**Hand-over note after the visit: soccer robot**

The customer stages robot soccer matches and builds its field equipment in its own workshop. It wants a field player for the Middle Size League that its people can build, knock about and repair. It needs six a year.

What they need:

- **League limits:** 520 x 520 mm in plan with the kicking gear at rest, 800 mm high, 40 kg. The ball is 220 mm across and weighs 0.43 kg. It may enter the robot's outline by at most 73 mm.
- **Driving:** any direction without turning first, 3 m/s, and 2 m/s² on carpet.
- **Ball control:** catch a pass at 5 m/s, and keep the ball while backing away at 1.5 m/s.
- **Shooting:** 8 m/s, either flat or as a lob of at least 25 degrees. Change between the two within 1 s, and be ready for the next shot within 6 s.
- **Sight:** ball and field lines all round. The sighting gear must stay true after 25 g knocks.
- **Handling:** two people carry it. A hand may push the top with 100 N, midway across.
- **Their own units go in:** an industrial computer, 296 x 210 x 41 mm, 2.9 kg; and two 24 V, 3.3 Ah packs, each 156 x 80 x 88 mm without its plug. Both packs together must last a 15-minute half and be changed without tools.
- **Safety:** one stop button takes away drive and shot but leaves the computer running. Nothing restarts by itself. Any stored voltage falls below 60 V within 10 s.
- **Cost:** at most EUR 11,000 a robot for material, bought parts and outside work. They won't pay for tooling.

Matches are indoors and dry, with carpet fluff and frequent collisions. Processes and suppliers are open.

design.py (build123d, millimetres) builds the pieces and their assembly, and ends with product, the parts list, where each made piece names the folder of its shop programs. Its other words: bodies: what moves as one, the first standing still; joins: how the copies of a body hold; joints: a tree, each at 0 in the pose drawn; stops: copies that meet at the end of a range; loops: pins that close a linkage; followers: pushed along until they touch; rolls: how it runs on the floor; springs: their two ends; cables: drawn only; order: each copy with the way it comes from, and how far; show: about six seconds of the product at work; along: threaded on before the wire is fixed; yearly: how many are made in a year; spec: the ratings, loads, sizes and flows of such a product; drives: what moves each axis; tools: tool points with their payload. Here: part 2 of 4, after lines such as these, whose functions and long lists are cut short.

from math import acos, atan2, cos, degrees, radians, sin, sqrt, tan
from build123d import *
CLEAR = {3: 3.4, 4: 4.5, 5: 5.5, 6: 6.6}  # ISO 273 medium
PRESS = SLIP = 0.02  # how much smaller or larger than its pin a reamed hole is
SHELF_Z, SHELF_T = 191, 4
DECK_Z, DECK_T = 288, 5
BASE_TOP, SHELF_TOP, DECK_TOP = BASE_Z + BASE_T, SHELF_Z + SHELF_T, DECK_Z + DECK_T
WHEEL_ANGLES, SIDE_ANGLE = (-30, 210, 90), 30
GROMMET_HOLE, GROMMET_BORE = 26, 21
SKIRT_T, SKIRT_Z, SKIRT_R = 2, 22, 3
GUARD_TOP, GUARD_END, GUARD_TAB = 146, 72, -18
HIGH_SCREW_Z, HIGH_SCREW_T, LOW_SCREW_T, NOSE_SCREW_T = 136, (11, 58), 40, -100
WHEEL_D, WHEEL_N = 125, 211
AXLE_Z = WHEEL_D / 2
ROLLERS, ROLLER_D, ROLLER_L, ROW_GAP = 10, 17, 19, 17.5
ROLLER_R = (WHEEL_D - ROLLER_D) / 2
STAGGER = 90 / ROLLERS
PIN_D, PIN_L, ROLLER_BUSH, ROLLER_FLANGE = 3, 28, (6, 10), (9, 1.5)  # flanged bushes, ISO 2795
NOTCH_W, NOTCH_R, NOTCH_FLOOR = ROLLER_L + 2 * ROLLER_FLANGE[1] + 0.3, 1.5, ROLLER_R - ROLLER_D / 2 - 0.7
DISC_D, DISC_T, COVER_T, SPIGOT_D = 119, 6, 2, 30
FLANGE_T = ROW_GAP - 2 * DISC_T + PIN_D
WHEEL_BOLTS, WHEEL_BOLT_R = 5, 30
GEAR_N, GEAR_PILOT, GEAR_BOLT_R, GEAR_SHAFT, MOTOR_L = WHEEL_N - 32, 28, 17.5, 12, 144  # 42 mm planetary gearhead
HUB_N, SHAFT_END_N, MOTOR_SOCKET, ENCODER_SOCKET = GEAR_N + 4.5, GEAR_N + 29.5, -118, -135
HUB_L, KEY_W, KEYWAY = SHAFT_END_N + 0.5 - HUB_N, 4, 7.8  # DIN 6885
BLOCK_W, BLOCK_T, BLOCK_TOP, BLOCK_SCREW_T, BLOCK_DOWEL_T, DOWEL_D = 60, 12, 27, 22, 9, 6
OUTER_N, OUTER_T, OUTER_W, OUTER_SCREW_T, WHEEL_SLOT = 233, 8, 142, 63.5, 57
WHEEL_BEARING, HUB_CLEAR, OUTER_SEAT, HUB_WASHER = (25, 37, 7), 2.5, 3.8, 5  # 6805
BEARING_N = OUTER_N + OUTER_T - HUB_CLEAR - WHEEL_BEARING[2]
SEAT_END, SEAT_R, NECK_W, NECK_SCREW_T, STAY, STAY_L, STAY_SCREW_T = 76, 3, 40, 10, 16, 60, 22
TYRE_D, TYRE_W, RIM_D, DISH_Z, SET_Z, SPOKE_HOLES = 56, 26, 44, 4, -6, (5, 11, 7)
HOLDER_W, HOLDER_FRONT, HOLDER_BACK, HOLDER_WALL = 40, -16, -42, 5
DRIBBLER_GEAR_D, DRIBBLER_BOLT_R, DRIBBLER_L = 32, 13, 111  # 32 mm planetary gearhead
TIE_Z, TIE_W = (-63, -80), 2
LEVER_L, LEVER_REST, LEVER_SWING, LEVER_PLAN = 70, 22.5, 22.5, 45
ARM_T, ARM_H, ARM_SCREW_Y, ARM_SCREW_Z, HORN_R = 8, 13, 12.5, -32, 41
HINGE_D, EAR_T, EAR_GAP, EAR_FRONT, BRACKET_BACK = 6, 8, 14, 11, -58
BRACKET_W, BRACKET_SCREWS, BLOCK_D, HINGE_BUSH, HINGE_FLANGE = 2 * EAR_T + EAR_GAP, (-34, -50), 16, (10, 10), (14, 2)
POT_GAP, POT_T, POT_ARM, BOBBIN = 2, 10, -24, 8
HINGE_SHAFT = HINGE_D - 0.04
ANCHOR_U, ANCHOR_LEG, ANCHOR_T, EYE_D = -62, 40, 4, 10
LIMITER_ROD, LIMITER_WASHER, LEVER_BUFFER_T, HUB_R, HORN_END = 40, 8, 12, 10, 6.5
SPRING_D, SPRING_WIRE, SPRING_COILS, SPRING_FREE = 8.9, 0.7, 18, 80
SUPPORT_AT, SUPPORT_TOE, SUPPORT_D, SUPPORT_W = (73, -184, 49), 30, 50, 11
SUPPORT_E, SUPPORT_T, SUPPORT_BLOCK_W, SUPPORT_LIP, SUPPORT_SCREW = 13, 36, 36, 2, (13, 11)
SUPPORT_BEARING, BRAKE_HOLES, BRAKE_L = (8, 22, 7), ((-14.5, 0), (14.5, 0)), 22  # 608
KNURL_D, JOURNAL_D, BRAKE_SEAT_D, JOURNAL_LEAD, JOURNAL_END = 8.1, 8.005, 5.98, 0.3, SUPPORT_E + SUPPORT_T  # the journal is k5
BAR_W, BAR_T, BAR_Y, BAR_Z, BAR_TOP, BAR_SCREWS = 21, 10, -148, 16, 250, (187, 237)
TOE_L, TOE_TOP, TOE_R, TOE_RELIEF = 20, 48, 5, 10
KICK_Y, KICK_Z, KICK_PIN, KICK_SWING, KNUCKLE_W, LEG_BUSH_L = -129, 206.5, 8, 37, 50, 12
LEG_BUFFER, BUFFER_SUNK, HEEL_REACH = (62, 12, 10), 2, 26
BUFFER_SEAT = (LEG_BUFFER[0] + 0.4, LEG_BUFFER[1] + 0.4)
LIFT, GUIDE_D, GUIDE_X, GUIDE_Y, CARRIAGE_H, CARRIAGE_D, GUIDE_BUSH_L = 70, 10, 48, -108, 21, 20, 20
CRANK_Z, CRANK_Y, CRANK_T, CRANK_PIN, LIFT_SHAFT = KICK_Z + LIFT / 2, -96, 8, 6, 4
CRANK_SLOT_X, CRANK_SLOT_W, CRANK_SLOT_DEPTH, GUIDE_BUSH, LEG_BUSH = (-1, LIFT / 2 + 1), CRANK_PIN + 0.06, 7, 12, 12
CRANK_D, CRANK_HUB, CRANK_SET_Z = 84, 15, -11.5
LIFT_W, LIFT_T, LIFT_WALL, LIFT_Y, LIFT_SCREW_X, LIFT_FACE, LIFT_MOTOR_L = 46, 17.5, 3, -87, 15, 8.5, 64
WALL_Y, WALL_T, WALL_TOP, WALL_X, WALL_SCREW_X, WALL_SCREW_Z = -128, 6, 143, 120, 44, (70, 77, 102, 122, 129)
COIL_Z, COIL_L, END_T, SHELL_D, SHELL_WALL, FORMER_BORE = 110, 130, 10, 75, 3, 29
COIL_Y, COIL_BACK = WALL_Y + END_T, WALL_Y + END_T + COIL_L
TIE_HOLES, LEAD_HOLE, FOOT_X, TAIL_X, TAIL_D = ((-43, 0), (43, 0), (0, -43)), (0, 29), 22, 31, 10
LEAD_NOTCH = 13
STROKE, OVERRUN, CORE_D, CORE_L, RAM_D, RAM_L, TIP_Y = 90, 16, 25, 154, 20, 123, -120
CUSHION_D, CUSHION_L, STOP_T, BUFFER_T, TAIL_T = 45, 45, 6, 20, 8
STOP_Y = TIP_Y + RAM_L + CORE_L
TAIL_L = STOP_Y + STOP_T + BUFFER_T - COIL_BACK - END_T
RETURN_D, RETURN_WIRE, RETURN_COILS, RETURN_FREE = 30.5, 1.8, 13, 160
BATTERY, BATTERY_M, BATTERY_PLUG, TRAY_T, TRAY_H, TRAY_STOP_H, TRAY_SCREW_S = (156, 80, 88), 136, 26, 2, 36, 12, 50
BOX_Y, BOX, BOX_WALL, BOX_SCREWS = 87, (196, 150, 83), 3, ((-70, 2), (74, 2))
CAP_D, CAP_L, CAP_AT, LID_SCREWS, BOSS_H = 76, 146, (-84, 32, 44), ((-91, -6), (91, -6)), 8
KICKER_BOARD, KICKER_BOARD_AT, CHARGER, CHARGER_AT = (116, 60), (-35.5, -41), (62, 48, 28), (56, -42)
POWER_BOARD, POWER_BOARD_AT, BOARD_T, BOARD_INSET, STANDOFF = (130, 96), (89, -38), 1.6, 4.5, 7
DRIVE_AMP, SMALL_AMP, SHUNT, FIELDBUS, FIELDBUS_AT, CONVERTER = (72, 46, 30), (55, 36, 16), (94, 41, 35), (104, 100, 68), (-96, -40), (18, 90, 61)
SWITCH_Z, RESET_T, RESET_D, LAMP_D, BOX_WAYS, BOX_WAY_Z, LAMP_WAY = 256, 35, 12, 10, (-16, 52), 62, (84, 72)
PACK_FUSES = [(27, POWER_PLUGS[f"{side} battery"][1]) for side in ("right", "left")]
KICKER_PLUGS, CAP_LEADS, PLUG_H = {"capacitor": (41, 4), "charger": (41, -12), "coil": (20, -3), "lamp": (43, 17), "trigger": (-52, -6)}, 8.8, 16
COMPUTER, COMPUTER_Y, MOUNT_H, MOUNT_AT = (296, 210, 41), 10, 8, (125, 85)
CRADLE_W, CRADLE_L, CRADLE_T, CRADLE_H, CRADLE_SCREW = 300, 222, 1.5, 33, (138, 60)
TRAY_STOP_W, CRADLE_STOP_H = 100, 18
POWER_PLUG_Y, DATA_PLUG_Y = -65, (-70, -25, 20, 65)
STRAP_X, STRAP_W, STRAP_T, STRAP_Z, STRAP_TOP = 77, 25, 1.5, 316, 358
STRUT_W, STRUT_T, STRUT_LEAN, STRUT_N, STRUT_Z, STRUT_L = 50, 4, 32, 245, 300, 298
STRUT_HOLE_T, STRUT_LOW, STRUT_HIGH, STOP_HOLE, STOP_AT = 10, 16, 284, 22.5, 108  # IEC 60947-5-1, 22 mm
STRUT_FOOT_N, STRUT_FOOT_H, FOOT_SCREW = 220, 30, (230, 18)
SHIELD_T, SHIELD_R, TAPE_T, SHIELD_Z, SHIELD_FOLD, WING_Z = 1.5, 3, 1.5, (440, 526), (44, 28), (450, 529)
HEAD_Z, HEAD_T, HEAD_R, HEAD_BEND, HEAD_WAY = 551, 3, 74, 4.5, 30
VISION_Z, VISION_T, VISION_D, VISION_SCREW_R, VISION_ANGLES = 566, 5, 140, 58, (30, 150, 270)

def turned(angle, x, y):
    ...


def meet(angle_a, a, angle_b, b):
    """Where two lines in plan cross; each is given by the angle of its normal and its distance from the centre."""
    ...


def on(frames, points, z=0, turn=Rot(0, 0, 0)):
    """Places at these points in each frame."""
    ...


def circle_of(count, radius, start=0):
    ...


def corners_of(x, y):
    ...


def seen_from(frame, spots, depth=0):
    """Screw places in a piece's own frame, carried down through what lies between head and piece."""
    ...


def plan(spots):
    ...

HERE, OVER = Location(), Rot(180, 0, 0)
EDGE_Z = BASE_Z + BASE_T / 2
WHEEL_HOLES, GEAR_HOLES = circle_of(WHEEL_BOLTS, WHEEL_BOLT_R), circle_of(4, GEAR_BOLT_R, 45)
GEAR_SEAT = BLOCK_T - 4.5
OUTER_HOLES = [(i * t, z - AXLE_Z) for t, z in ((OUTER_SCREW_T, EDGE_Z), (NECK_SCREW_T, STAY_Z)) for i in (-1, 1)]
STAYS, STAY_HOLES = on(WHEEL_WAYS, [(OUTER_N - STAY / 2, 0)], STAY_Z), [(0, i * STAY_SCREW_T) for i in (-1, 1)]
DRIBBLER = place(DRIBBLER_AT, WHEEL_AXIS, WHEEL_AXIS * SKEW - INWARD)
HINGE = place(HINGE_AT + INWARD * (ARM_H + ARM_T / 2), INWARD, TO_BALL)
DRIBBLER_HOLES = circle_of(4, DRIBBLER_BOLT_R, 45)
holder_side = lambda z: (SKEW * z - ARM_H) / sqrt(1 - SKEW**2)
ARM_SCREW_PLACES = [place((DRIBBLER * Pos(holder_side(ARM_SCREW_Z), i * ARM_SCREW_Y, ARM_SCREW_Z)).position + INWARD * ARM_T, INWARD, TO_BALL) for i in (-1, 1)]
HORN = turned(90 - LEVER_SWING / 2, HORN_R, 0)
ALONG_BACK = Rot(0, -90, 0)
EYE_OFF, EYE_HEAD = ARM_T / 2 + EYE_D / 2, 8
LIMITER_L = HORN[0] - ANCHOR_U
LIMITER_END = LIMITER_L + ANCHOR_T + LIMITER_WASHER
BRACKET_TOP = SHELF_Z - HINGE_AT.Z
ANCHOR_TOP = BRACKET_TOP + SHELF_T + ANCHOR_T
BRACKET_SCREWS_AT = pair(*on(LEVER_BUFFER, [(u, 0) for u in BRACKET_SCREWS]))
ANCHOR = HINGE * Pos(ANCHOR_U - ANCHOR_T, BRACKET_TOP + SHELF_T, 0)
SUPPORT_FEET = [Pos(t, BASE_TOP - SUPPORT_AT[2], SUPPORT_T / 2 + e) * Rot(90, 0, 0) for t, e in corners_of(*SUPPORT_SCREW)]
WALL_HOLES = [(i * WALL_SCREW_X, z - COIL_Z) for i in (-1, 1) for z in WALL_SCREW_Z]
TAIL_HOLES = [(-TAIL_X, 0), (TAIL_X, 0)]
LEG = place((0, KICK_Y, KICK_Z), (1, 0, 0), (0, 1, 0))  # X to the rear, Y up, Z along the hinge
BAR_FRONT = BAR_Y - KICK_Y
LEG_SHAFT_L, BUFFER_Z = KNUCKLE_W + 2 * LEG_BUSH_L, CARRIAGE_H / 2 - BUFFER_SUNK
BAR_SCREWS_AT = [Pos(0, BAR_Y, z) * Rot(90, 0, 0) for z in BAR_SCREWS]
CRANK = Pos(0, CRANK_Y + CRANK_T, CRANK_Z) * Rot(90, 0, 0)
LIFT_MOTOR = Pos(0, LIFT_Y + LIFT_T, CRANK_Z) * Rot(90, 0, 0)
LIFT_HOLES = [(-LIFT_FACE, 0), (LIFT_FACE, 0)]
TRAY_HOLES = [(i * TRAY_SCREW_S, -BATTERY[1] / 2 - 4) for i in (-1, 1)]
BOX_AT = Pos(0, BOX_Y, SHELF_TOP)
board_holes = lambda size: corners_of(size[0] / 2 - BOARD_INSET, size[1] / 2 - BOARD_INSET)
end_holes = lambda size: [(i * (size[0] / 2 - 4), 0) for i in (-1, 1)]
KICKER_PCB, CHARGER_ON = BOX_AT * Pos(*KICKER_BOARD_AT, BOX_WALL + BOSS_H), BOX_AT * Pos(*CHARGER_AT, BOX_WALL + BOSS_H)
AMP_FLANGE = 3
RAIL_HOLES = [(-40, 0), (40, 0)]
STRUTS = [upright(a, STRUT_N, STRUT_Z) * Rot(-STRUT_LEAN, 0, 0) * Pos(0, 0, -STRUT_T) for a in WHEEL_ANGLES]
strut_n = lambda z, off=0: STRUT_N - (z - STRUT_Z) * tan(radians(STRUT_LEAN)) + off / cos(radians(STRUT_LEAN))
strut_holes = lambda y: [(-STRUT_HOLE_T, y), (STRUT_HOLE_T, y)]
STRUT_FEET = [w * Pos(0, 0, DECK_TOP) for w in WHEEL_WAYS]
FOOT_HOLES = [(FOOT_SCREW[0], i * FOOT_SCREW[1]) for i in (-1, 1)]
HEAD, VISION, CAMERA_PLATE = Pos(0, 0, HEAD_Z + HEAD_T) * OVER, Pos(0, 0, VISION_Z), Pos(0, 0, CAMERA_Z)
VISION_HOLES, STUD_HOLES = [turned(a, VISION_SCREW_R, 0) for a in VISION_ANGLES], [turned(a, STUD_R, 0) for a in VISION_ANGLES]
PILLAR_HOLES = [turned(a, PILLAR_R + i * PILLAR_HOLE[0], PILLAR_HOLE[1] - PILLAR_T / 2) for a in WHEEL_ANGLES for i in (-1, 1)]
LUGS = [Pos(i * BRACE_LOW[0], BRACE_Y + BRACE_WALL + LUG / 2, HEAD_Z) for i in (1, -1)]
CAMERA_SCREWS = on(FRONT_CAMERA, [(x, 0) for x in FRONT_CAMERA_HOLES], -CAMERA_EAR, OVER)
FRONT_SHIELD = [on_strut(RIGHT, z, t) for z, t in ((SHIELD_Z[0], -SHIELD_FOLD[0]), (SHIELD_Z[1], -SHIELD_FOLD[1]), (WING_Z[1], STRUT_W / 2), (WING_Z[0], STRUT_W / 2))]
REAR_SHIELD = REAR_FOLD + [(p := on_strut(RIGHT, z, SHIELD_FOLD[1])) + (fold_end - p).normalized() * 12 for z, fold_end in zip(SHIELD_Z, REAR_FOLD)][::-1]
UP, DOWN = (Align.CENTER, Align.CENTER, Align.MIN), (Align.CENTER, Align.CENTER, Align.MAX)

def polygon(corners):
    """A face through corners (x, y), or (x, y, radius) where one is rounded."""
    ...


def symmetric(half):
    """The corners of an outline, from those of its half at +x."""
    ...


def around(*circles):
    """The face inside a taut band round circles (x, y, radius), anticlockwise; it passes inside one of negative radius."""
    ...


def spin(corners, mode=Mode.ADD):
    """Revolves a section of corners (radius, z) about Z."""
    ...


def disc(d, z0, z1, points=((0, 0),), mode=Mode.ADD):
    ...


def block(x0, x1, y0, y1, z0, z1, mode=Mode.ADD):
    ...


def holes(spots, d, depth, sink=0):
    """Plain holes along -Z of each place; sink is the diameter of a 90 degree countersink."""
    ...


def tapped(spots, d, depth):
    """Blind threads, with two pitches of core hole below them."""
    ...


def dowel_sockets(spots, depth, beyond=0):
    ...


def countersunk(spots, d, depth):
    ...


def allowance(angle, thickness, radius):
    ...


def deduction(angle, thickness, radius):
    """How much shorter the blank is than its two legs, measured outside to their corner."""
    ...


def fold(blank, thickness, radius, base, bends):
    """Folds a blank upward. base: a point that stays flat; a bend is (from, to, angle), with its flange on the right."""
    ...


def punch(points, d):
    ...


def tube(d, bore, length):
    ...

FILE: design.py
# ---------------------------------------------------------------- drive units
def make_motor_block():
    floor = BASE_TOP - AXLE_Z
    with BuildPart() as part:
        extrude(polygon(symmetric([(BLOCK_W / 2, floor), (BLOCK_W / 2, BLOCK_TOP, 12)])), BLOCK_T)
        disc(22, 0, BLOCK_T, mode=Mode.SUBTRACT)
        holes([OVER], GEAR_PILOT + SLIP, 3, sink=GEAR_PILOT + 1)  # pilot of the 42 mm gearhead
        holes(on(HERE, GEAR_HOLES, BLOCK_T), CLEAR[4], BLOCK_T)
        holes(on(HERE, GEAR_HOLES, BLOCK_T), 8, BLOCK_T - GEAR_SEAT)
        under = lambda t: [Pos(i * t, floor, BLOCK_T / 2) * Rot(90, 0, 0) for i in (-1, 1)]
        tapped(under(BLOCK_SCREW_T), 5, 12)
        dowel_sockets(under(BLOCK_DOWEL_T), 6, 1)
    return part.part


def make_bearing_plate():
    """Backs the bumper, and spans from milled seats on the base plate to a stay under the shelf, 4.75 clear of the rollers.
    It centres itself on the wheel's outer bearing before its screws are tightened; that bearing is free to slide in it."""
    low, high, top = SKIRT_Z - AXLE_Z, GUARD_TOP - 3 - AXLE_Z, SHELF_Z - 1 - AXLE_Z
    with BuildPart() as part:
        with BuildSketch():
            add(polygon(symmetric([(OUTER_W / 2, low, 3), (OUTER_W / 2, high, 3), (NECK_W / 2, high, 8), (NECK_W / 2, top, 3)])))
            for i in (-1, 1):
                add(polygon([(i * 34, -20, 6), (i * 56, -20, 6), (i * 56, 58, 6), (i * NECK_W / 2, 58, 6), (i * NECK_W / 2, 32, 6), (i * 34, 18, 6)]), mode=Mode.SUBTRACT)
            punch([(i * t, z - AXLE_Z) for i in (-1, 1) for t, z in [(LOW_SCREW_T, EDGE_Z), *((t, HIGH_SCREW_Z) for t in HIGH_SCREW_T)]], 4)
        extrude(amount=OUTER_T)
        holes([OVER], WHEEL_BEARING[1] + SLIP, OUTER_T, sink=WHEEL_BEARING[1] + 1)  # bearing 6805
        holes(on(HERE, OUTER_HOLES, OUTER_T), 4.8, OUTER_T)  # ISO 273 coarse
        holes(on(HERE, OUTER_HOLES, OUTER_T), 8, OUTER_T - OUTER_SEAT)
    return part.part


def make_plate_stay():
    with BuildPart() as part:
        Box(STAY, STAY_L, STAY)
        holes(on(HERE, STAY_HOLES, STAY / 2), 5, STAY)
        holes([Pos(STAY / 2, i * NECK_SCREW_T, 0) * Rot(0, 90, 0) for i in (-1, 1)], 4, STAY)
    return part.part


def make_omni_wheel_hub():
    """Its end and its bearing stand back from the skirt, so that a knock which bends the bearing plate does not reach the gearhead."""
    nose, floor, seat = HUB_N - WHEEL_N, HUB_N + HUB_L - WHEEL_N, BEARING_N - WHEEL_N
    end, spigot, journal, flange = seat + WHEEL_BEARING[2], SPIGOT_D / 2 - 0.02, WHEEL_BEARING[0] / 2 + 0.005, FLANGE_T / 2
    with BuildPart() as part:
        spin([(GEAR_SHAFT / 2 + 0.5, nose), (9.5, nose), (10, nose + 0.5), (10, -16), (spigot - 0.5, -16), (spigot, -15.5), (spigot, -flange), (WHEEL_BOLT_R + 7, -flange),
              (WHEEL_BOLT_R + 7, flange), (spigot, flange), (spigot, seat - 1), (spigot - 1, seat), (journal, seat), (journal, end - 0.5), (journal - 0.5, end),
              (9, end), (9, floor), (GEAR_SHAFT / 2 + 0.01, floor), (GEAR_SHAFT / 2 + 0.01, nose + 0.5)])
        block(0, KEYWAY, -KEY_W / 2, KEY_W / 2, nose, floor, Mode.SUBTRACT)  # keyway for a 4 x 4 key, DIN 6885
        holes(on(HERE, WHEEL_HOLES, flange), CLEAR[4], FLANGE_T)
    return part.part


def roller_star(notch=NOTCH_W):
    with BuildSketch() as star:
        Circle(DISC_D / 2)
        with PolarLocations(NOTCH_FLOOR + 15, ROLLERS, STAGGER):
            RectangleRounded(30, notch, NOTCH_R, mode=Mode.SUBTRACT)
        punch(WHEEL_HOLES, CLEAR[4])
    return star.sketch


def make_omni_wheel_disc():
    with BuildPart() as part:
        extrude(roller_star(), DISC_T)
        disc(SPIGOT_D, 0, DISC_T, mode=Mode.SUBTRACT)
        with BuildSketch(Plane.XY.offset(DISC_T)):  # beds for the pins
            with PolarLocations(ROLLER_R, ROLLERS, STAGGER):
                SlotCenterToCenter(PIN_L, PIN_D, rotation=90)
        extrude(amount=-PIN_D, mode=Mode.SUBTRACT)
    return part.part


def make_omni_wheel_cover():
    with BuildPart() as part:
        extrude(roller_star(NOTCH_W + 0.6), COVER_T)
        disc(SPIGOT_D + 0.5, 0, COVER_T, mode=Mode.SUBTRACT)
    return part.part


def make_omni_roller():
    """A barrel whose crown follows the wheel's circle."""
    half, bore = ROLLER_L / 2, ROLLER_BUSH[0] / 2 - 0.05
    end = sqrt(AXLE_Z**2 - half**2) - ROLLER_R
    with BuildPart() as part:
        with BuildSketch(Plane.XZ):
            with BuildLine():
                Polyline((end, half), (bore, half), (bore, -half), (end, -half))
                ThreePointArc((end, -half), (ROLLER_D / 2, 0), (end, half))
            make_face()
        revolve(axis=Axis.Z)
    return part.part


def make_drive_gearmotor():
    """42 mm gearhead, 40 mm motor and encoder, behind the mounting face."""
    with BuildPart() as part:
        spin([(GEAR_SHAFT / 2 + 2, 2), (GEAR_PILOT / 2 - 0.3, 2), (GEAR_PILOT / 2, 1.7), (GEAR_PILOT / 2, 0), (21, 0), (21, -55), (20, -55), (20, -126), (17, -126), (17, -MOTOR_L), (0, -MOTOR_L),
              (0, -10), (GEAR_SHAFT / 2 + 0.05, -10), (GEAR_SHAFT / 2 + 0.05, 0), (GEAR_SHAFT / 2 + 2, 0)])
        holes(on(HERE, GEAR_HOLES), 4, 10)
        for side in (-1, 1):  # sockets of motor and encoder, on either side
            block(side * 19 - 5, side * 19 + 5, -6, 6, MOTOR_SOCKET - 6, MOTOR_SOCKET + 6)
            block(side * 17 - 5, side * 17 + 5, -5, 5, ENCODER_SOCKET - 5, ENCODER_SOCKET + 5)
    return part.part


def make_drive_shaft():
    collar, end = HUB_N - GEAR_N, SHAFT_END_N - GEAR_N
    with BuildPart() as part:
        spin([(0, -10), (GEAR_SHAFT / 2, -10), (GEAR_SHAFT / 2, 0.1), (7.5, 0.1), (7.5, collar), (GEAR_SHAFT / 2, collar), (GEAR_SHAFT / 2, end - 0.5), (GEAR_SHAFT / 2 - 0.5, end), (0, end)])
        block(0, KEYWAY - 0.3, -KEY_W / 2, KEY_W / 2, collar + 2.5, end - 2.5)  # key 4 x 4 x 20
        holes([Pos(0, 0, end)], 4, 12)
    return part.part


# ---------------------------------------------------------------- ball handling
def make_motor_holder():
    half, face = HOLDER_W / 2, HOLDER_FRONT - HOLDER_WALL
    with BuildPart() as part:
        section = [(holder_side(HOLDER_BACK), HOLDER_BACK), (half, HOLDER_BACK), (half, HOLDER_FRONT), (holder_side(HOLDER_FRONT), HOLDER_FRONT)]
        extrude(Plane.XZ * polygon(section), half, both=True)
        holes([Pos(0, 0, HOLDER_BACK) * OVER], DRIBBLER_GEAR_D + 0.1, face - HOLDER_BACK, sink=DRIBBLER_GEAR_D + 1)  # 32 mm gearhead
        disc(16.5, face, HOLDER_FRONT, mode=Mode.SUBTRACT)
        countersunk(on(HERE, DRIBBLER_HOLES, HOLDER_FRONT), 3, HOLDER_WALL)
        tapped(seen_from(DRIBBLER, ARM_SCREW_PLACES, ARM_T), 4, 9.5)
    return part.part


def make_lever_arm():
    upper, lower = sorted(plan(seen_from(HINGE, ARM_SCREW_PLACES)), key=lambda p: -p[1])
    with BuildPart() as part:
        with BuildSketch(Plane.XY.offset(-ARM_T / 2)):
            add(around((0, 0, HUB_R), (*lower, 6.5), (*upper, 6.5), (21, 23, -6), (*HORN, HORN_END)))
            punch([(0, 0)], HINGE_D)
            punch([upper, lower], CLEAR[4])
            punch([HORN], 4)
        extrude(amount=ARM_T)
        holes([Pos(0, -11, 0) * Rot(90, 0, 0)], 4, 11)  # set screw
    return part.part


def make_lever_bracket():
    with BuildPart() as part:
        block(BRACKET_BACK, EAR_FRONT, -11, BRACKET_TOP, -BRACKET_W / 2, BRACKET_W / 2)
        extrude(Plane.XZ * polygon([(-15, -EAR_GAP / 2, 5.5), (20, -EAR_GAP / 2), (20, EAR_GAP / 2), (-15, EAR_GAP / 2, 5.5)]), 12, both=True, mode=Mode.SUBTRACT)
        disc(BLOCK_D, -BRACKET_W / 2, BRACKET_W / 2, mode=Mode.SUBTRACT)
        tapped([Pos(u, BRACKET_TOP, 0) * Rot(-90, 0, 0) for u in BRACKET_SCREWS], 5, 13.5)
        tapped(on([HERE, OVER], [(POT_ARM, 0)], BRACKET_W / 2), 3, 7)  # the potentiometer's mount, on either face
    return part.part


def make_hinge_block():
    """Rubber, bonded into the ear. It grips the bush and backs its flange, and yields under a blow from the side."""
    return tube(BLOCK_D, HINGE_BUSH[0] - 0.4, EAR_T)


def make_hinge_shaft():
    start, end, r = -BRACKET_W / 2, BRACKET_W / 2 + 11, HINGE_SHAFT / 2
    with BuildPart() as part:
        spin([(0, start), (r - 0.4, start), (r, start + 0.4), (r, end - 0.4), (r - 0.4, end), (0, end)])
        block(-4, -2.5, -3, 3, -ARM_T / 2, ARM_T / 2, Mode.SUBTRACT)  # flat for the set screw
        block(-4, -2.5, -3, 3, end - 9, end, Mode.SUBTRACT)  # flat for the potentiometer
    return part.part


def make_limiter_eye():
    """Its nose guides the spring, and stays clear of the anchor while the buffer yields."""
    nose = LIMITER_END - LIMITER_ROD
    with BuildPart() as part:
        spin([(0, -7), (EYE_D / 2 - 0.6, -7), (EYE_D / 2 - 0.1, -6.5), (EYE_D / 2 - 0.1, EYE_HEAD), (3.5, EYE_HEAD), (3.5, nose - 0.3), (3.2, nose), (0, nose)])
        holes([Pos(EYE_D / 2, 0, 0) * Rot(0, 90, 0)], 5.1, EYE_D)
        tapped([Pos(0, 0, nose)], 4, 9.5)
    return part.part


def make_limiter_anchor():
    with BuildPart() as part:
        extrude(polygon([(0, 0), (ANCHOR_LEG, 0), (ANCHOR_LEG, ANCHOR_T), (ANCHOR_T, ANCHOR_T), (ANCHOR_T, ANCHOR_LEG), (0, ANCHOR_LEG)]), BRACKET_W / 2, both=True)
        holes(seen_from(ANCHOR, BRACKET_SCREWS_AT[:2]), CLEAR[5], ANCHOR_T)
        holes([Pos(0, HORN[1] - BRACKET_TOP - SHELF_T, i * EYE_OFF) * ALONG_BACK for i in (-1, 1)], 5.3, ANCHOR_T)
    return part.part


def make_lever_buffer():
    """Polyurethane, 95 Shore A. The arm's back meets it when a hard pass throws the lever right back."""
    back = 90 + LEVER_SWING / 2 + degrees(acos((HUB_R - HORN_END) / HORN_R))
    front, _ = meet(back, HUB_R, 90, ANCHOR_TOP + LEVER_BUFFER_T)
    with BuildPart() as part:
        with BuildSketch():
            add(polygon([(u, i * BRACKET_W / 2) for u, i in ((ANCHOR_U, -1), (front, -1), (front, 1), (ANCHOR_U, 1))]))
            punch([(u, 0) for u in BRACKET_SCREWS], LEVER_BUFFER_T)
        extrude(amount=LEVER_BUFFER_T)
    return part.part


def make_limiter_washer():
    return tube(10, 5.2, LIMITER_WASHER)


def make_lever_spring():
    # 0.25 N/mm, 4.4 N at rest: holding the ball then asks 0.09 to 0.14 N m of each dribbler. Drawn as its envelope
    return tube(SPRING_D, SPRING_D - 2 * SPRING_WIRE, LIMITER_L - EYE_HEAD)


def make_dribbler_hub():
    half, rim = TYRE_W / 2, RIM_D / 2
    with BuildPart() as part:
        spin([(3.5, -half), (rim - 0.5, -half), (rim, 0.5 - half), (rim, half - 0.5), (rim - 0.5, half), (rim - 3, half), (rim - 6, DISH_Z), (3, DISH_Z), (3, 0.5 - half)])
        holes(on(HERE, circle_of(*SPOKE_HOLES[:2], 180), DISH_Z), SPOKE_HOLES[2], half + DISH_Z)
        holes([Pos(rim, 0, SET_Z) * Rot(0, 90, 0)], 4, rim)  # set screw
        holes([Pos(rim, 0, SET_Z) * Rot(0, 90, 0)], CLEAR[4], 10)
    return part.part


def make_dribbler_tyre():
    half = TYRE_W / 2
    with BuildPart() as part:
        spin([(RIM_D / 2, -half), (TYRE_D / 2, -half, 3), (TYRE_D / 2, half, 3), (RIM_D / 2, half)])
        holes([Pos(TYRE_D / 2, 0, SET_Z) * Rot(0, 90, 0)], 3, TYRE_D / 2)  # way for the set screw's key
    return part.part


def make_dribbler_gearmotor():
    """32 mm gearhead, motor and tachometer."""
    face, r = HOLDER_FRONT - HOLDER_WALL, DRIBBLER_GEAR_D / 2
    with BuildPart() as part:
        spin([(3.05, face + 1.5), (8, face + 1.5), (8, face), (r - 0.3, face), (r, face - 0.3), (r, -61), (r - 1.5, -61), (r - 1.5, -63), (r - 0.5, -63), (r - 0.5, -78), (r - 1.5, -78),
              (r - 1.5, -80), (r - 0.5, -80), (r - 0.5, -86), (r - 1.5, -86), (r - 1.5, -101), (11, -101), (11, -DRIBBLER_L, 2), (0, -DRIBBLER_L), (0, face - 8), (3.05, face - 8)])
        holes(on(HERE, DRIBBLER_HOLES, face), 3, 6.5)
    return part.part


def make_dribbler_shaft():
    with BuildPart() as part:
        disc(5.99, HOLDER_FRONT - HOLDER_WALL - 8, 2)
        block(2.5, 4, -3, 3, -12, 2, Mode.SUBTRACT)
    return part.part


def make_motor_tie():
    """A cable tie in a groove of the motor."""
    r = DRIBBLER_GEAR_D / 2
    with BuildPart() as part:
        disc(2 * r, 0, TIE_W)
        block(r - 1, r + 2.5, -2, 2, 0, TIE_W)
        disc(2 * r - 3, 0, TIE_W, mode=Mode.SUBTRACT)
    return part.part


def make_potentiometer():
    """Its case rides on the hinge shaft; only its arm is held, by a soft mount, so that it follows the shaft in a knock."""
    with BuildPart() as part:
        extrude(Pos(0, 0, BOBBIN) * around((0, 0, 10), (POT_ARM, 0, 5)), POT_T - BOBBIN)
        disc(21, POT_GAP, POT_T)
        disc(9.1, POT_GAP, POT_T, mode=Mode.SUBTRACT)
        holes([Pos(POT_ARM, 0, POT_T)], CLEAR[3], POT_T - BOBBIN)
    return part.part


def make_potentiometer_mount():
    with BuildPart() as part:
        spin([(0, -6), (1.1, -6), (1.5, -5.6), (1.5, 0), (BOBBIN / 2, 0), (BOBBIN / 2, BOBBIN), (0, BOBBIN)])
        holes([Pos(0, 0, BOBBIN)], 3, 4)
    return part.part


def make_potentiometer_rotor():
    with BuildPart() as part:
        disc(9, POT_GAP + 0.5, POT_T)
        disc(HINGE_D, POT_GAP, POT_T, mode=Mode.SUBTRACT)
        block(-3.2, -2.5, -2, 2, POT_GAP + 0.5, POT_T)
    return part.part


def make_support_block():
    """Its round back stays 9 mm from the ball. A hard pass puts 600 N on the roller, and 1.25 kN on the nearer bearing."""
    half, floor, seat = SUPPORT_BLOCK_W / 2, BASE_TOP - SUPPORT_AT[2], SUPPORT_BEARING[1]
    with BuildPart() as part:
        with BuildSketch():
            with BuildLine():
                Polyline((-half, 0), (-half, floor), (half, floor), (half, 0))
                ThreePointArc((half, 0), (0, half), (-half, 0))
            make_face()
        extrude(amount=SUPPORT_T)
        disc(seat - 4, 0, SUPPORT_T, mode=Mode.SUBTRACT)
        holes([Pos(0, 0, SUPPORT_T)], seat - PRESS, SUPPORT_T - SUPPORT_LIP, sink=seat + 1)  # two bearings 608 and the ring between them
        tapped(on(HERE, BRAKE_HOLES, SUPPORT_T), 3, 7)
        tapped(SUPPORT_FEET, 4, 7.5)
    return part.part


def make_support_roller():
    """One row of a small plastic omni wheel."""
    r, bore = SUPPORT_D / 2, SUPPORT_BEARING[0] / 2
    with BuildPart() as part:
        spin([(bore, 0), (r - 1.5, 0, 3), (r - 1.5, SUPPORT_W, 3), (bore, SUPPORT_W)])
        with BuildSketch():
            with PolarLocations(r - 2, 5):
                Rectangle(13, 12)
        extrude(amount=SUPPORT_W, mode=Mode.SUBTRACT)
        with Locations(*[Rot(0, 0, 72 * k) * Pos(r - 4.3, 0, SUPPORT_W / 2) * Rot(90, 0, 0) for k in range(5)]):
            Cylinder(3.8, 11)
            Cylinder(1, 13)
    return part.part


def make_support_shaft():
    """Knurled where the two plastic wheels are pressed on, and ground for the bearings and the brake."""
    knurl, journal, seat, end = KNURL_D / 2, JOURNAL_D / 2, BRAKE_SEAT_D / 2, JOURNAL_END + BRAKE_L
    with BuildPart() as part:
        spin([(0, -SUPPORT_W), (knurl - 0.5, -SUPPORT_W), (knurl, 0.5 - SUPPORT_W), (knurl, SUPPORT_W), (journal, SUPPORT_W), (journal, JOURNAL_END - JOURNAL_LEAD), (journal - JOURNAL_LEAD, JOURNAL_END),
              (seat, JOURNAL_END), (seat, end - 0.5), (seat - 0.5, end), (0, end)])
    return part.part


def make_bearing_spacer():
    r, length = SUPPORT_BEARING[1] / 2 - 0.1, SUPPORT_T - SUPPORT_LIP - 2 * SUPPORT_BEARING[2]
    with BuildPart() as part:
        spin([(9, 0), (r - 0.3, 0), (r, 0.3), (r, length - 0.3), (r - 0.3, length), (9, length)])
    return part.part


def make_brake_magnet():
    with BuildPart() as part:
        extrude(polygon(symmetric([(18, -15, 3), (18, 18, 3)])), 2)
        disc(22, 0, 13)
        disc(15, 0, 1, mode=Mode.SUBTRACT)
        disc(11, 0, 13, mode=Mode.SUBTRACT)
        holes(on(HERE, BRAKE_HOLES, 2), CLEAR[3], 2)
    return part.part


def make_brake_armature():
    with BuildPart() as part:
        spin([(3, 0), (5, 0), (5, 13.2), (11, 13.2), (11, 15.5), (7, 15.5), (7, BRAKE_L), (3, BRAKE_L)])
        holes([Pos(0, 7, 19) * Rot(-90, 0, 0)], 3, 7)
    return part.part


# ---------------------------------------------------------------- kicker
def make_kicker_bar():
    foot, toe, top, back, tip = BAR_Z - KICK_Z, TOE_TOP - KICK_Z, BAR_TOP - KICK_Z, BAR_FRONT + BAR_T, BAR_FRONT - TOE_L
    relief = (toe - foot) * tan(radians(TOE_RELIEF))
    with BuildPart() as part:
        extrude(polygon([(back, foot), (back, top), (BAR_FRONT, top), (BAR_FRONT, toe, 8), (tip, toe, TOE_R), (tip + relief, foot, 2)]), BAR_W / 2, both=True)
        countersunk(seen_from(LEG, BAR_SCREWS_AT), 4, BAR_T)
    return part.part


def make_kicker_knuckle():
    """At the end of the swing, its heel lands flat on the carriage's buffer."""
    front, low, high, back, landing = BAR_FRONT + BAR_T, -26, 37, -1, BUFFER_Z + LEG_BUFFER[2]
    root, tip = meet(0, back, 90 + KICK_SWING, landing), turned(KICK_SWING, HEEL_REACH, landing)
    heel = [(*root, 7.2), (*tip, 2), (tip[0] - 9, high, 2)]
    lower, upper = seen_from(LEG, BAR_SCREWS_AT, BAR_T)
    with BuildPart() as part:
        extrude(polygon([(front, low), (back, low), (back, -14, 7.2), (8.5, -6, 7), (8.5, 6, 7), (back, 14, 7.2), *heel, (front, high)]), KNUCKLE_W / 2, both=True)
        disc(KICK_PIN, -KNUCKLE_W / 2, KNUCKLE_W / 2, mode=Mode.SUBTRACT)
        holes([lower, Pos(front, 0, 0) * ALONG_BACK], 4, back - front)  # and the shaft's set screw, behind the bar
        tapped([upper], 4, 7.5)
    return part.part


def make_leg_shaft():
    with BuildPart() as part:
        Cylinder(KICK_PIN / 2 - 0.0125, LEG_SHAFT_L)  # f7
        chamfer(part.edges().filter_by(GeomType.CIRCLE), 0.5)
    return part.part


def make_carriage():
    gap, half, hinge = KNUCKLE_W / 2 + 0.2, CARRIAGE_D / 2, KICK_Y - GUIDE_Y
    ear = gap + LEG_BUSH_L
    outline = [(gap, 2 - half, 3.5), (gap, hinge - 10, 1), (ear, hinge - 10, 1), (ear, -half, 4), (GUIDE_X + half, -half, 6), (GUIDE_X + half, half, 6)]
    with BuildPart() as part:
        extrude(polygon(symmetric(outline)), CARRIAGE_H / 2, both=True)
        disc(GUIDE_BUSH, -CARRIAGE_H / 2, CARRIAGE_H / 2, [(-GUIDE_X, 0), (GUIDE_X, 0)], Mode.SUBTRACT)  # H7
        holes([Pos(ear, hinge, 0) * Rot(0, 90, 0)], LEG_BUSH, 2 * ear)  # H7
        with BuildSketch(Plane.XY.offset(BUFFER_Z)):  # the buffer's seat
            SlotOverall(*BUFFER_SEAT)
        extrude(amount=BUFFER_SUNK, mode=Mode.SUBTRACT)
        with BuildSketch(Plane.XZ.offset(-half)):  # the crank pin runs here
            SlotCenterPoint((sum(CRANK_SLOT_X) / 2, 0), (CRANK_SLOT_X[1], 0), CRANK_SLOT_W)
        extrude(amount=CRANK_SLOT_DEPTH, mode=Mode.SUBTRACT)
    return part.part


def make_leg_buffer():
    """Rubber, 90 Shore A. A shot without a ball leaves 5 J in the leg: under the heel's 50 x 11 mm, that squeezes it by a quarter."""
    with BuildPart() as part:
        with BuildSketch():
            SlotOverall(*LEG_BUFFER[:2])
        extrude(amount=LEG_BUFFER[2])
    return part.part


def make_lift_crank():
    """Both ends of its half turn are dead centres, so a kick cannot drive it back; the load goes into its bearing."""
    journal, seat, rim = WHEEL_BEARING[0] / 2 + 0.005, CRANK_Y + CRANK_T - LIFT_Y, CRANK_D / 2
    hub, end = journal - 0.3, seat - WHEEL_BEARING[2]
    with BuildPart() as part:
        spin([(0, -CRANK_HUB), (hub - 0.5, -CRANK_HUB), (hub, 0.5 - CRANK_HUB), (hub, end - 0.6), (journal, end), (journal, seat), (14, seat), (14, 0),
              (rim - 0.5, 0), (rim, 0.5), (rim, CRANK_T - 0.5), (rim - 0.5, CRANK_T), (0, CRANK_T)])
        holes([Pos(0, 0, -CRANK_HUB) * OVER], LIFT_SHAFT, CRANK_HUB + CRANK_T, sink=LIFT_SHAFT + 0.8)
        holes([Pos(0, -LIFT / 2, CRANK_T)], CRANK_PIN - PRESS, CRANK_T)
        holes([Pos(0, hub, CRANK_SET_Z) * Rot(-90, 0, 0)], 3, hub)  # set screw
    return part.part


def make_lift_bracket():
    floor, top, (_, seat, width) = SHELF_TOP - CRANK_Z, LIFT_W / 2, WHEEL_BEARING
    with BuildPart() as part:
        extrude(polygon(symmetric([(LIFT_W / 2, floor), (LIFT_W / 2, top, 12)])), LIFT_T)
        holes([Pos(0, 0, LIFT_T)], seat - PRESS, width, sink=seat + 1)  # bearing 6805
        holes([Pos(0, 0, LIFT_T)], seat - 4, LIFT_T - LIFT_WALL)
        disc(7.2, 0, LIFT_WALL, mode=Mode.SUBTRACT)
        countersunk(on(HERE, LIFT_HOLES, LIFT_WALL), 3, LIFT_WALL)
        holes([Pos(0, top, (LIFT_MOTOR.inverse() * CRANK).position.Z + CRANK_SET_Z) * Rot(-90, 0, 0)], 5, top)  # way to the crank's set screw
        tapped([Pos(i * LIFT_SCREW_X, floor, LIFT_T / 2) * Rot(90, 0, 0) for i in (-1, 1)], 5, 13.5)
    return part.part


def make_lift_gearmotor():
    with BuildPart() as part:
        spin([(2.05, 2.5), (3.5, 2.5), (3.5, 0), (12.5, 0), (12.5, -23), (12.2, -23), (12.2, -54), (11, -54), (11, -LIFT_MOTOR_L), (0, -LIFT_MOTOR_L), (0, -6), (2.05, -6)])
        holes(on(HERE, LIFT_HOLES), 3, 6)
    return part.part


def make_lift_shaft():
    with BuildPart() as part:
        disc(LIFT_SHAFT - 0.01, -6, 12)
        block(-2, 2, 1.5, 3, 4, 12, Mode.SUBTRACT)
    return part.part


def make_guide_rod():
    """Its screws have play in shelf and deck, and are tightened with the carriage at that end."""
    length = DECK_Z - SHELF_TOP
    with BuildPart() as part:
        disc(GUIDE_D - 0.025, 0, length)  # f7
        chamfer(part.edges().filter_by(GeomType.CIRCLE), 0.5)
        holes([OVER, Pos(0, 0, length)], 5, 12)
    return part.part


def make_mouth_wall():
    step, notch = BASE_TOP + 0.5 - COIL_Z, 103 - COIL_Z
    with BuildPart() as part:
        with BuildSketch():
            add(polygon(symmetric([(90, SKIRT_Z - COIL_Z, 2), (90, step, 2), (WALL_X, step, 2), (WALL_X, notch, 2), (76, notch, 3), (76, WALL_TOP - COIL_Z, 2)])))
            punch([(0, 0)], RAM_D + 2)
            punch(WALL_HOLES, CLEAR[3])
        extrude(amount=WALL_T)
    return part.part


def make_leg_pad():
    with BuildPart() as part:
        with BuildSketch():
            RectangleRounded(16, 16, 2)
        extrude(amount=WALL_Y - WALL_T - BAR_Y - BAR_T)
    return part.part


def end_plate_feet():
    return [Pos(i * FOOT_X, BASE_TOP - COIL_Z, END_T / 2) * Rot(90, 0, 0) for i in (-1, 1)]


def make_front_end_plate():
    with BuildPart() as part:
        with BuildSketch():
            add(polygon(symmetric([(30, BASE_TOP - COIL_Z), (51, -48, 5), (51, 26, 5), (32, SHELL_D / 2 + 1, 5)])))
            punch([(0, 0)], FORMER_BORE)
            punch(TIE_HOLES, 5)
            punch(WALL_HOLES, 3)
        extrude(amount=END_T)
        tapped(end_plate_feet(), 5, 12)
    return part.part

def make_rear_end_plate():
    with BuildPart() as part:
        with BuildSketch():
            add(polygon(symmetric([(30, BASE_TOP - COIL_Z), (30, -30, 8), (51, -10, 5), (51, 12, 5), (22, SHELL_D / 2 + 1, 8)])))
            punch([(0, 0)], FORMER_BORE)
            punch(TIE_HOLES, CLEAR[5])
            SlotCenterPoint((0, SHELL_D / 2), LEAD_HOLE, LEAD_NOTCH, mode=Mode.SUBTRACT)
        extrude(amount=END_T)
        countersunk(on(HERE, TAIL_HOLES, END_T), 5, END_T)
        tapped(end_plate_feet(), 5, 12)
        dowel_sockets([Pos(0, BASE_TOP - COIL_Z, END_T / 2) * Rot(90, 0, 0)], 9)
    return part.part


def make_coil_shell():
    return tube(SHELL_D, SHELL_D - 2 * SHELL_WALL, COIL_L)


def make_coil_former():
    bore, rim, end = FORMER_BORE / 2 + 0.2, SHELL_D / 2 - SHELL_WALL - 0.3, COIL_L - 0.3
    with BuildPart() as part:
        spin([(bore, 0), (rim, 0), (rim, 4), (bore + 2, 4), (bore + 2, end - 4), (rim, end - 4), (rim, end), (bore, end)])
        disc(7, end - 4, end, [(LEAD_HOLE[0], -LEAD_HOLE[1])], Mode.SUBTRACT)
    return part.part


def make_coil_winding():
    return tube(66, FORMER_BORE + 4.4, COIL_L - 8.3)


def plunger_bush(bore, length):
    r = FORMER_BORE / 2 + 0.03
    with BuildPart() as part:
        spin([(bore / 2, 0), (r - 0.5, 0), (r, 0.5), (r, length - 0.5), (r - 0.5, length), (bore / 2 + 0.5, length), (bore / 2, length - 0.5)])
    return part.part


def make_front_bush():
    return plunger_bush(RAM_D + 0.4, TIP_Y + RAM_L - STROKE - OVERRUN - WALL_Y)


def make_rear_bush():
    return plunger_bush(CORE_D + 0.25, END_T + 8)


def make_plunger_core():
    with BuildPart() as part:
        disc(CORE_D, 0, CORE_L)
        chamfer(part.edges().filter_by(GeomType.CIRCLE), 0.5)
        tapped([OVER, Pos(0, 0, CORE_L)], 6, 17)
    return part.part


def make_plunger_ram():
    with BuildPart() as part:
        disc(RAM_D, RAM_D / 2, RAM_L)
        with Locations((0, 0, RAM_D / 2)):
            Sphere(RAM_D / 2, arc_size2=0, align=DOWN)
        tapped([Pos(0, 0, RAM_L)], 6, 17)
    return part.part


def make_plunger_stop():
    with BuildPart() as part:
        disc(CUSHION_D - 1, 0, STOP_T)
        countersunk([Pos(0, 0, STOP_T)], 6, STOP_T)
    return part.part


def make_return_spring():
    # 0.35 N/mm, 9 N at rest; drawn as its envelope
    return tube(RETURN_D, RETURN_D - 2 * RETURN_WIRE, STOP_Y - COIL_BACK - END_T)


def make_cushion():
    return tube(CUSHION_D, CUSHION_D - 12, CUSHION_L)


def make_tail_buffer():
    """Polyurethane, 85 Shore A; it takes the rebound."""
    return tube(29, 15, BUFFER_T)


def make_tail_rod():
    with BuildPart() as part:
        disc(TAIL_D, 0, TAIL_L)
        tapped([OVER, Pos(0, 0, TAIL_L)], 5, 12)
    return part.part


def make_tail_plate():
    with BuildPart() as part:
        with BuildSketch():
            add(around((-TAIL_X, 0, 8), (0, 0, 15), (TAIL_X, 0, 8), (0, 0, 15)))
        extrude(amount=TAIL_T)
        countersunk(on(HERE, TAIL_HOLES, TAIL_T), 5, TAIL_T)
    return part.part


# ---------------------------------------------------------------- supply and electronics
def blank_tray(length, y0, y1, height, thickness, slots, slot_z, screws, stop_h, sides):
    """A tray whose two ends along X turn up, with slots for straps. A low stop at these sides keeps its load from sliding out in a knock."""
    radius = 1.5 * thickness
    less, bend, half = deduction(90, thickness, radius), allowance(90, thickness, radius), TRAY_STOP_W / 2
    up, line, stop = lambda z: length / 2 + z - less, length / 2 - less / 2, y1 + 0.5 + bend / 2
    end = stop + bend / 2 + stop_h - radius - thickness
    with BuildSketch() as blank:
        add(polygon(symmetric([(up(height), y0, 3), (up(height), y1, 3)])))
        for side in sides:
            add(polygon(symmetric([(half, 0), (half, side * end, 3)])))
        punch(screws, CLEAR[4])
        with Locations(*[(i * up(slot_z - 0.75), y) for i in (-1, 1) for y in slots]):
            RectangleRounded(STRAP_T + 1.5, STRAP_W + 3, 1, mode=Mode.SUBTRACT)
    stops = [((side * half, side * stop), (-side * half, side * stop), 90) for side in sides]
    return blank.sketch, thickness, radius, (0, 0), [*stops, ((line, y0), (line, y1), 90), ((-line, y1), (-line, y0), 90)]


def blank_battery_tray():
    return blank_tray(BATTERY[0] + 12, -BATTERY[1] / 2 - 11, BATTERY[1] / 2, TRAY_H, TRAY_T, [0], TRAY_H - 9, TRAY_HOLES, TRAY_STOP_H, [1])


def make_battery_tray():
    with BuildPart() as part:
        fold(*blank_battery_tray())
    return part.part


def strap(length, wall, slot_z, rim, over):
    """Webbing that is looped through a slot in each end of a tray, and drawn over these points."""
    x, half = length / 2, STRAP_T / 2
    loop = [(x - wall - half, rim - 1), (x - wall - half, slot_z), (x + half, slot_z), (x + half, rim + half)]
    path = [Vector(p) for p in (*loop, *over, *((-x, z) for x, z in loop[::-1]))]
    normals = [Vector(0, 0, 1).cross(b - a).normalized() for a, b in zip(path, path[1:])]
    mitres = [(p + q) / (1 + p.dot(q)) * half for p, q in zip([normals[0], *normals], [*normals, normals[-1]])]
    outline = [p + m for p, m in zip(path, mitres)] + [p - m for p, m in zip(path, mitres)][::-1]
    with BuildPart() as part:
        extrude(Plane.XZ * polygon([(p.X, p.Y) for p in outline]), STRAP_W / 2, both=True)
    return part.part


def make_battery_strap():
    x, z = (BATTERY[0] + STRAP_T) / 2, TRAY_T + BATTERY[2] + STRAP_T / 2
    return strap(BATTERY[0] + 12, TRAY_T, TRAY_H - 9, TRAY_H, [(x, z), (-x, z)])


def make_battery():
    with BuildPart() as part:
        with BuildSketch():
            RectangleRounded(*BATTERY[:2], 6)
        extrude(amount=BATTERY[2])
        block(-9, 9, BATTERY_PLUG - 5, BATTERY_PLUG + 5, BATTERY[2], BATTERY[2] + 8)  # XT60 socket
    return part.part


def along_capacitor():
    return Pos(*CAP_AT) * Rot(0, 90, 0)


def make_kicker_box():
    (length, width, height), (x, y, z) = BOX, CAP_AT
    bosses = plan(seen_from(BOX_AT, on(KICKER_PCB, board_holes(KICKER_BOARD)) + on(CHARGER_ON, end_holes(CHARGER))))
    with BuildPart() as part:
        with BuildSketch():
            RectangleRounded(length, width, 6)
        extrude(amount=height)
        with BuildSketch(Plane.XY.offset(BOX_WALL)):
            RectangleRounded(length - 2 * BOX_WALL, width - 2 * BOX_WALL, 3)
        extrude(amount=height, mode=Mode.SUBTRACT)
        for rib in (x + 26, x + CAP_L - 30):  # the capacitor's bed
            block(rib, rib + 4, y - CAP_D / 2 - 3, width / 2 - 1, 0, z)
        for stop in (x - 3.3, x + CAP_L + 0.3):
            block(stop, stop + 3, y - 12, y + 12, 0, 20)
        with Locations(along_capacitor()):
            Cylinder(CAP_D / 2, CAP_L, align=UP, mode=Mode.SUBTRACT)
        disc(7.5, 0, BOX_WALL + BOSS_H, bosses)
        disc(9, 0, height, LID_SCREWS)
        holes(on(HERE, bosses, BOX_WALL + BOSS_H), 2.3, 9)
        holes(on(HERE, LID_SCREWS, height), 2.3, 9)
        holes(on(HERE, BOX_SCREWS, BOX_WALL), CLEAR[4], BOX_WALL)
        with BuildSketch(Plane.XZ.offset(width / 2)):  # cable ways
            with Locations(*[(way, BOX_WAY_Z) for way in BOX_WAYS]):
                Circle(7)
        extrude(amount=-BOX_WALL, mode=Mode.SUBTRACT)
        holes([Pos(LAMP_WAY[0], width / 2, LAMP_WAY[1]) * Rot(-90, 0, 0)], 6, BOX_WALL)
        for side in (-1, 1):  # vents
            with BuildSketch(Plane.YZ.offset(side * length / 2)):
                with Locations((-42, 48)), GridLocations(8, 0, 6, 1):
                    SlotOverall(44, 3, rotation=90)
            extrude(amount=-side * BOX_WALL, mode=Mode.SUBTRACT)
    return part.part


def make_kicker_box_lid():
    (length, width, height), (x, y, z) = BOX, CAP_AT
    with BuildPart() as part:
        with BuildSketch():
            RectangleRounded(length, width, 6)
        extrude(amount=BOX_WALL)
        block(-80, 80, BOX_WALL + 0.4 - width / 2, BOX_WALL + 2.4 - width / 2, -4, 0)  # lip
        for rib in (x + 26, x + CAP_L - 30):  # saddles
            block(rib, rib + 4, y - 30, width / 2 - BOX_WALL - 0.4, -14, 0)
        with Locations(Pos(0, 0, -height) * along_capacitor()):
            Cylinder(CAP_D / 2, CAP_L, align=UP, mode=Mode.SUBTRACT)
        holes(on(HERE, LID_SCREWS, BOX_WALL), CLEAR[3], BOX_WALL)
    return part.part


def make_capacitor():
    with BuildPart() as part:
        spin([(0, 0), (CAP_D / 2, 0, 2), (CAP_D / 2, CAP_L, 2), (0, CAP_L)])
        disc(13, CAP_L, CAP_L + 7, [(0, -16), (0, 16)])  # screw terminals
    return part.part


def module(size):
    """An electronic unit on a base with two flanges, with a power and a signal plug on top."""
    x, y, z = size[0] / 2, size[1] / 2, size[2]
    with BuildPart() as part:
        block(-x, x, -y, y, 0, AMP_FLANGE)
        block(8 - x, x - 8, -y, y, 0, z - 6)
        block(10 - x, x - 10, y - 12, y - 2, 0, z)
        block(10 - x, x - 10, 2 - y, 12 - y, 0, z)
        holes(on(HERE, end_holes(size), AMP_FLANGE), CLEAR[3], AMP_FLANGE)
    return part.part


def make_mounting_rail():
    """35 x 7.5 top-hat rail, IEC 60715."""
    with BuildPart() as part:
        extrude(Plane.YZ.offset(-FIELDBUS[0] / 2) * polygon(symmetric([(13.5, 0), (13.5, 6.5), (17.5, 6.5), (17.5, 7.5), (12.5, 7.5), (12.5, 1)])), FIELDBUS[0] + CONVERTER[0], dir=(1, 0, 0))
        holes(on(HERE, RAIL_HOLES, 1), CLEAR[4], 1)
    return part.part


def rail_unit(size):
    """A case that snaps onto the top-hat rail."""
    x, y, z = size[0] / 2, size[1] / 2, size[2]
    with BuildPart() as part:
        section = [(17, 3), (y, 3), (y, z - 8), (y - 6, z)]
        extrude(Plane.YZ * polygon([*symmetric(section), (-17, 6.4), (-17.6, 6.4), (-17.6, 7.5), (17.6, 7.5), (17.6, 6.4), (17, 6.4)]), x, both=True)
    return part.part


def make_fieldbus_stack():
    with BuildPart() as part:
        add(rail_unit(FIELDBUS))
        with Locations(*[(44 - FIELDBUS[0] / 2 + 12 * k, 0, FIELDBUS[2]) for k in range(5)]):  # joints between the terminals
            Box(0.6, FIELDBUS[1], 2, mode=Mode.SUBTRACT)
    return part.part


def board(size, points, d):
    with BuildPart() as part:
        with BuildSketch():
            RectangleRounded(*size, 2)
            punch(board_holes(size), 3.2)
            punch(points, d)
        extrude(amount=BOARD_T)
    return part.part


def make_power_board():
    return board(POWER_BOARD, PACK_FUSES, 2.4)  # pegs of the fuse holders


def make_kicker_board():
    x, y = KICKER_PLUGS["capacitor"]
    return board(KICKER_BOARD, [(x + i * CAP_LEADS / 2, y) for i in (-1, 1)], 2.7)  # the capacitor's leads


def make_main_switch():
    with BuildPart() as part:
        block(-9.5, 9.5, -6.35, 6.35, -11, 0)
        block(-10.5, 10.5, -7.5, 7.5, 0, 2)
        extrude(Plane.XZ * polygon([(-8.3, 2), (8.3, 2), (8.3, 5), (0, 3), (-8.3, 3)]), 5, both=True)
        for side in (-1, 1):
            block(side * 3.5 - 0.4, side * 3.5 + 0.4, -2.4, 2.4, -17, -11)  # tabs
            extrude(Plane.XZ * polygon([(side * 9.5, -SKIRT_T), (side * 10.1, -SKIRT_T), (side * 9.5, -7)]), 2, both=True)  # catches
    return part.part


def panel_fitting(d, crown):
    """A round button or lamp that snaps into the rear panel."""
    r = d / 2
    with BuildPart() as part:
        spin([(0, -18), (r, -18), (r, 0), (r + 1.5, 0), (r + 1.5, 1.5), (r - 1, 1.5), (r - 1, crown, 1.5), (0, crown)])
        for side in (-1, 1):  # catches
            extrude(Plane.XZ * polygon([(side * (r - 0.5), -SKIRT_T), (side * (r + 0.6), -SKIRT_T), (side * (r - 0.5), -9)]), 1, both=True)
    return part.part


def make_stop_button():
    with BuildPart() as part:
        spin([(0, -STRUT_T - 10), (11, -STRUT_T - 10), (11, 0), (14.5, 0), (14.5, 10), (10, 10), (10, 16), (20, 16), (20, 26, 6), (0, 28)])
    return part.part


def make_stop_contact():
    with BuildPart() as part:
        disc(30, -12, 0)
        block(-15, 15, -11, 11, -34, -12)
        disc(22, -12, 0, mode=Mode.SUBTRACT)
    return part.part


def make_radio():
    with BuildPart() as part:
        with BuildSketch():
            RectangleRounded(46, 22, 2)
        extrude(amount=-9)
    return part.part


def make_grommet(sheet):
    r, bore = GROMMET_HOLE / 2, GROMMET_BORE / 2
    with BuildPart() as part:
        spin([(bore, -2, 0.8), (r + 2, -2, 1), (r + 2, 0), (r, 0), (r, sheet), (r + 2, sheet), (r + 2, sheet + 2, 1), (bore, sheet + 2, 0.8)])
    return part.part


# ---------------------------------------------------------------- computer
def blank_computer_tray():
    return blank_tray(CRADLE_L, -CRADLE_W / 2, CRADLE_W / 2, CRADLE_H, CRADLE_T, [-STRAP_X, STRAP_X], STRAP_Z - DECK_TOP, corners_of(*CRADLE_SCREW[::-1]), CRADLE_STOP_H, [1, -1])


def make_computer_tray():
    with BuildPart() as part:
        fold(*blank_computer_tray())
    return part.part


def make_computer_strap():
    x, z, hump = (COMPUTER[1] + STRAP_T) / 2, CRADLE_T + MOUNT_H + COMPUTER[2] + STRAP_T / 2, STRAP_TOP - DECK_TOP
    return strap(CRADLE_L, CRADLE_T, STRAP_Z - DECK_TOP, CRADLE_H, [(x, z), (x - 3, z), (-10, hump), (-45, hump), (-70, hump - 3), (3 - x, z), (-x, z)])


def make_computer():
    x, height = COMPUTER[0] / 2, COMPUTER[2]
    with BuildPart() as part:
        with BuildSketch():
            RectangleRounded(*COMPUTER[:2], 8)
        extrude(amount=height)
        with BuildSketch(Plane.XY.offset(height - 9)):  # seam of the lid
            RectangleRounded(*COMPUTER[:2], 8)
            RectangleRounded(COMPUTER[0] - 3, COMPUTER[1] - 3, 6.5, mode=Mode.SUBTRACT)
        extrude(amount=1.5, mode=Mode.SUBTRACT)
        with Locations(Pos(x - 2, POWER_PLUG_Y, 30) * Rot(0, 90, 0)):  # keyed power plug
            Cylinder(10, 32, align=UP)
        for y in DATA_PLUG_Y:  # network, cameras and radio
            block(-x - 20, 2 - x, y - 7, y + 7, 22, 31)
    return part.part


def make_computer_mount():
    with BuildPart() as part:
        Cone(8.4, 10, MOUNT_H, align=DOWN)
    return part.part


# ---------------------------------------------------------------- tower and vision head
def make_front_strut():
    with BuildPart() as part:
        with BuildSketch():
            add(polygon(symmetric([(STRUT_W / 2, 0, 2), (STRUT_W / 2, STRUT_L, 2)])))
            punch(strut_holes(STRUT_LOW) + strut_holes(STRUT_HIGH), CLEAR[4])
        extrude(amount=STRUT_T)
    return part.part


def make_rear_strut():
    with BuildPart() as part:
        add(make_front_strut())
        holes([Pos(0, STOP_AT, STRUT_T)], STOP_HOLE, STRUT_T)
    return part.part


def make_strut_foot():
    section = [(STRUT_FOOT_N, 0), (strut_n(DECK_TOP, -STRUT_T), 0), (strut_n(DECK_TOP + STRUT_FOOT_H, -STRUT_T), STRUT_FOOT_H), (STRUT_FOOT_N, STRUT_FOOT_H)]
    with BuildPart() as part:
        extrude(Plane.XZ * polygon(section), STRUT_W / 2, both=True)
        tapped(on(HERE, FOOT_HOLES, 0, OVER), 4, 12.5)
        tapped(seen_from(STRUT_FEET[0], on(STRUTS[0], strut_holes(STRUT_LOW))), 4, 7.5)
    return part.part


def blank_head_plate():
    """Seen from below; its three tabs turn down behind the struts."""
    angle, corner = 90 - STRUT_LEAN, strut_n(HEAD_Z + HEAD_T, -STRUT_T)
    less = deduction(angle, HEAD_T, HEAD_BEND)
    hole = corner - less + (HEAD_Z + HEAD_T - STRUTS[0].position.Z) / cos(radians(STRUT_LEAN)) - STRUT_HIGH
    half, line = STRUT_W / 2, corner - less / 2
    with BuildSketch() as blank:
        Circle(HEAD_R)
        for a in WHEEL_ANGLES:
            add(Rot(0, 0, -a) * polygon([(40, -half), (hole + 8, -half, 3), (hole + 8, half, 3), (40, half)]))
            punch([turned(-a, hole, i * STRUT_HOLE_T) for i in (-1, 1)], CLEAR[4])
        punch([(0, 0)], HEAD_WAY)
        punch(plan(seen_from(HEAD, on(HERE, VISION_HOLES) + LUGS)), CLEAR[4])
        punch(plan(seen_from(HEAD, CAMERA_SCREWS)), 3)
    return blank.sketch, HEAD_T, HEAD_BEND, (0, 20), [(turned(-a, line, -half), turned(-a, line, half), angle) for a in WHEEL_ANGLES]


def make_head_plate():
    with BuildPart() as part:
        fold(*blank_head_plate())
    return part.part


def blank_shield(corners):
    """A middle face and two flanges. corners: foot and top of the fold, then top and foot of the flange's edge."""
    a, b, c, d = corners
    up, along = Vector(0, b.Y - a.Y, b.Z - a.Z), (b - a).normalized()
    angle = along.cross(Vector(1, 0, 0)).get_angle(along.cross(d - a))
    less, width = deduction(angle, SHIELD_T, SHIELD_R), allowance(angle, SHIELD_T, SHIELD_R)
    foot, top = Vector(a.X, 0), Vector(b.X, up.length)
    way = (top - foot).normalized()
    out = Vector(way.Y, -way.X)
    edge = [foot + way * (p - a).dot(along) + out * ((p - a).cross(along).length - less) for p in (d, c)]
    low, high = (p - Vector((less + width) / 2 / out.X, 0) for p in (foot, top))
    with BuildSketch() as blank:
        add(polygon(symmetric([(p.X, p.Y) for p in (low, low + out * width, *edge, high + out * width, high)])))
    low, high = low + out * width / 2, high + out * width / 2
    return blank.sketch, SHIELD_T, SHIELD_R, (0, 20), [((low.X, low.Y), (high.X, high.Y), angle), ((-high.X, high.Y), (-low.X, low.Y), angle)]


def make_front_shield():
    with BuildPart() as part:
        fold(*blank_shield(FRONT_SHIELD))
    return part.part


def make_rear_shield():
    with BuildPart() as part:
        fold(*blank_shield(REAR_SHIELD))
    return part.part


def make_shield_tape():
    with BuildPart() as part:
        Box(40, 70, TAPE_T, align=UP)
    return part.part


def make_vision_spacer():
    return tube(8, 5, VISION_Z - HEAD_Z - HEAD_T)


def make_vision_plate():
    with BuildPart() as part:
        with BuildSketch():
            Circle(VISION_D / 2)
            punch([(0, 0)], HEAD_WAY)
            punch(VISION_HOLES + STUD_HOLES, 4)
            punch(PILLAR_HOLES, 3)
        extrude(amount=VISION_T)
    return part.part
